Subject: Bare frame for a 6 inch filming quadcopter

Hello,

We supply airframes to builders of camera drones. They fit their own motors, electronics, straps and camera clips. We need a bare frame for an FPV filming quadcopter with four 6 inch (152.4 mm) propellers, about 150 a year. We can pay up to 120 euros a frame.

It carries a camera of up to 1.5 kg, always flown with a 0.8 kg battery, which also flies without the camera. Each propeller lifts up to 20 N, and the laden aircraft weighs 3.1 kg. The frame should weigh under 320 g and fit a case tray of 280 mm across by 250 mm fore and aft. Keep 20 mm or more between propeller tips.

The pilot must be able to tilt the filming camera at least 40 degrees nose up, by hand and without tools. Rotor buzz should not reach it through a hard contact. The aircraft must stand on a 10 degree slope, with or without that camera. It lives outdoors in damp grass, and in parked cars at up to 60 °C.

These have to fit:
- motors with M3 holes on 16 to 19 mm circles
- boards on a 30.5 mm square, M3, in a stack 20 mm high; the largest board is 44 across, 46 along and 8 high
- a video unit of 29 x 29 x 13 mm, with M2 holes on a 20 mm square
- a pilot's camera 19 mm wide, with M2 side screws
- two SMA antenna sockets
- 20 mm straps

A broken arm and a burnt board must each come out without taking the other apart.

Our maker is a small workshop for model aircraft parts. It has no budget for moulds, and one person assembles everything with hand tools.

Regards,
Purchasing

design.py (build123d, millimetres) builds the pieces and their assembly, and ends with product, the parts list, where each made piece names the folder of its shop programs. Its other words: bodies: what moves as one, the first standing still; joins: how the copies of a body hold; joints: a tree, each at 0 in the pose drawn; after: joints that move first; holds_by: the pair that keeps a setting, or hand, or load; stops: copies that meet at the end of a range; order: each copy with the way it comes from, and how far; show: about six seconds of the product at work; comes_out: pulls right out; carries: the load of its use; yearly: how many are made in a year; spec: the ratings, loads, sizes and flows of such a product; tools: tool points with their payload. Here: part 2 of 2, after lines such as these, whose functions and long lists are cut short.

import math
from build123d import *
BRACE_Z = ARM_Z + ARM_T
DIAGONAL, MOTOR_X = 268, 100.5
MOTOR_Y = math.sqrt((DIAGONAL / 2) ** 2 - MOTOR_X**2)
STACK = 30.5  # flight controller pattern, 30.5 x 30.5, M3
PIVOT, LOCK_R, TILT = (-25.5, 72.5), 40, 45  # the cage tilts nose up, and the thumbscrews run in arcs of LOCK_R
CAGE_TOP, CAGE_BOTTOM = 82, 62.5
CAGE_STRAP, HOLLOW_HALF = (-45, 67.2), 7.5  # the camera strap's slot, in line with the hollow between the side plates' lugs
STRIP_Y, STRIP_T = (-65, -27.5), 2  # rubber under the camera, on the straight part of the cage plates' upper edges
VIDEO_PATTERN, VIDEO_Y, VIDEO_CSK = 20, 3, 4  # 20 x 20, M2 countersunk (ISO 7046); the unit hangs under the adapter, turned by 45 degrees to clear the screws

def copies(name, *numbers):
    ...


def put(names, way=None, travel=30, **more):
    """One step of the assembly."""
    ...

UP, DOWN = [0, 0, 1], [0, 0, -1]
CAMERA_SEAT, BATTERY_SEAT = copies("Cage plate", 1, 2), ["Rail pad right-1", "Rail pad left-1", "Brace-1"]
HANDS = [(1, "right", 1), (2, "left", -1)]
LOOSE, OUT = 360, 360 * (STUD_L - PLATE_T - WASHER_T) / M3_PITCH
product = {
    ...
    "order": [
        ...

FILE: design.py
        put(copies("Arm screw", *range(1, 7)) + copies("Long arm screw", 1, 2), UP),
        put(["Brace pad-1", *copies("Rail grip", 1, 2)], UP),
        put(copies("Antenna mount", 1, 2), DOWN, 15),
        put(copies("Mount nut", 1, 2), DOWN, 15),
        put(["Cage rod-1", "Lock rod-1"], [1, 0, 0], 35),
        *[put([f"Lock washer-{n}"], [s, 0, 0], 10) for n, _, s in HANDS],
        {"group": "cage half", "steps": [put(["Cage plate-1"]), put(copies("Cage rod", 2, 3), [-1, 0, 0], 10), put(copies("Cage screw", 2, 3), [1, 0, 0], 15),
                                         put(copies("Rod sleeve", 1, 2), [-1, 0, 0], 35)]},
        put(["@cage half"], path=[[3, 0, 0], [0, 0, 30]]),
        put(["Cage plate-2"], path=[[-3, 0, 0], [0, -20, 30]]),
        put(["Cage screw-1"], [1, 0, 0], 15),
        put(copies("Cage screw", 4, 5, 6), [-1, 0, 0], 15),
        put(copies("Camera strip", 1, 2), UP),
        *[put([f"Thumbscrew-{n}", f"Foot-{n}"], [s, 0, 0], 25) for n, _, s in HANDS],
    ],
    "show": [
        {"move": {"right lock": LOOSE, "left lock": LOOSE}, "seconds": 1.2},
        {"move": {"tilt": TILT}, "seconds": 1.6},
        {"move": {"tilt": 0}, "seconds": 1.2},
        {"move": {"tilt": 25}, "seconds": 1},
        {"move": {"right lock": 0, "left lock": 0}, "seconds": 1.2},
    ],
    "tools": [{"on": "Cage plate-1", "at": [0, CAGE_STRAP[0], CAGE_TOP + STRIP_T], "payload_kg": 1.5}],
    # The kit has no drives or cables. It carries a camera of up to 1.5 kg, and with it a battery of up to 0.8 kg as counterweight.
    "carries": [{"on": CAMERA_SEAT, "newtons": 15},
                {"on": BATTERY_SEAT[:2], "newtons": 8},
                {"on": CAMERA_SEAT + BATTERY_SEAT, "newtons": 23}],  # the camera alone, the battery alone, and both
    "spec": {
        "grams": 282,
        "mates": [["Main plate-1", f"holes {STACK}"], ["Video adapter-1", f"holes {VIDEO_PATTERN}"]],
        # At full thrust, four 6 inch propellers of 20 N lift the laden aircraft of 3.1 kg at 2.6 g.
        "loads": [{"on": "Arm-1", "newtons": 20, "way": UP, "at": [MOTOR_X, MOTOR_Y, BRACE_Z]},
                  *({"on": seat, "newtons": 20, "way": DOWN} for seat in CAMERA_SEAT + copies("Cage rod", 2, 3)),
                  *({"on": pad, "newtons": 11, "way": DOWN} for pad in BATTERY_SEAT[:2])],
    },
}
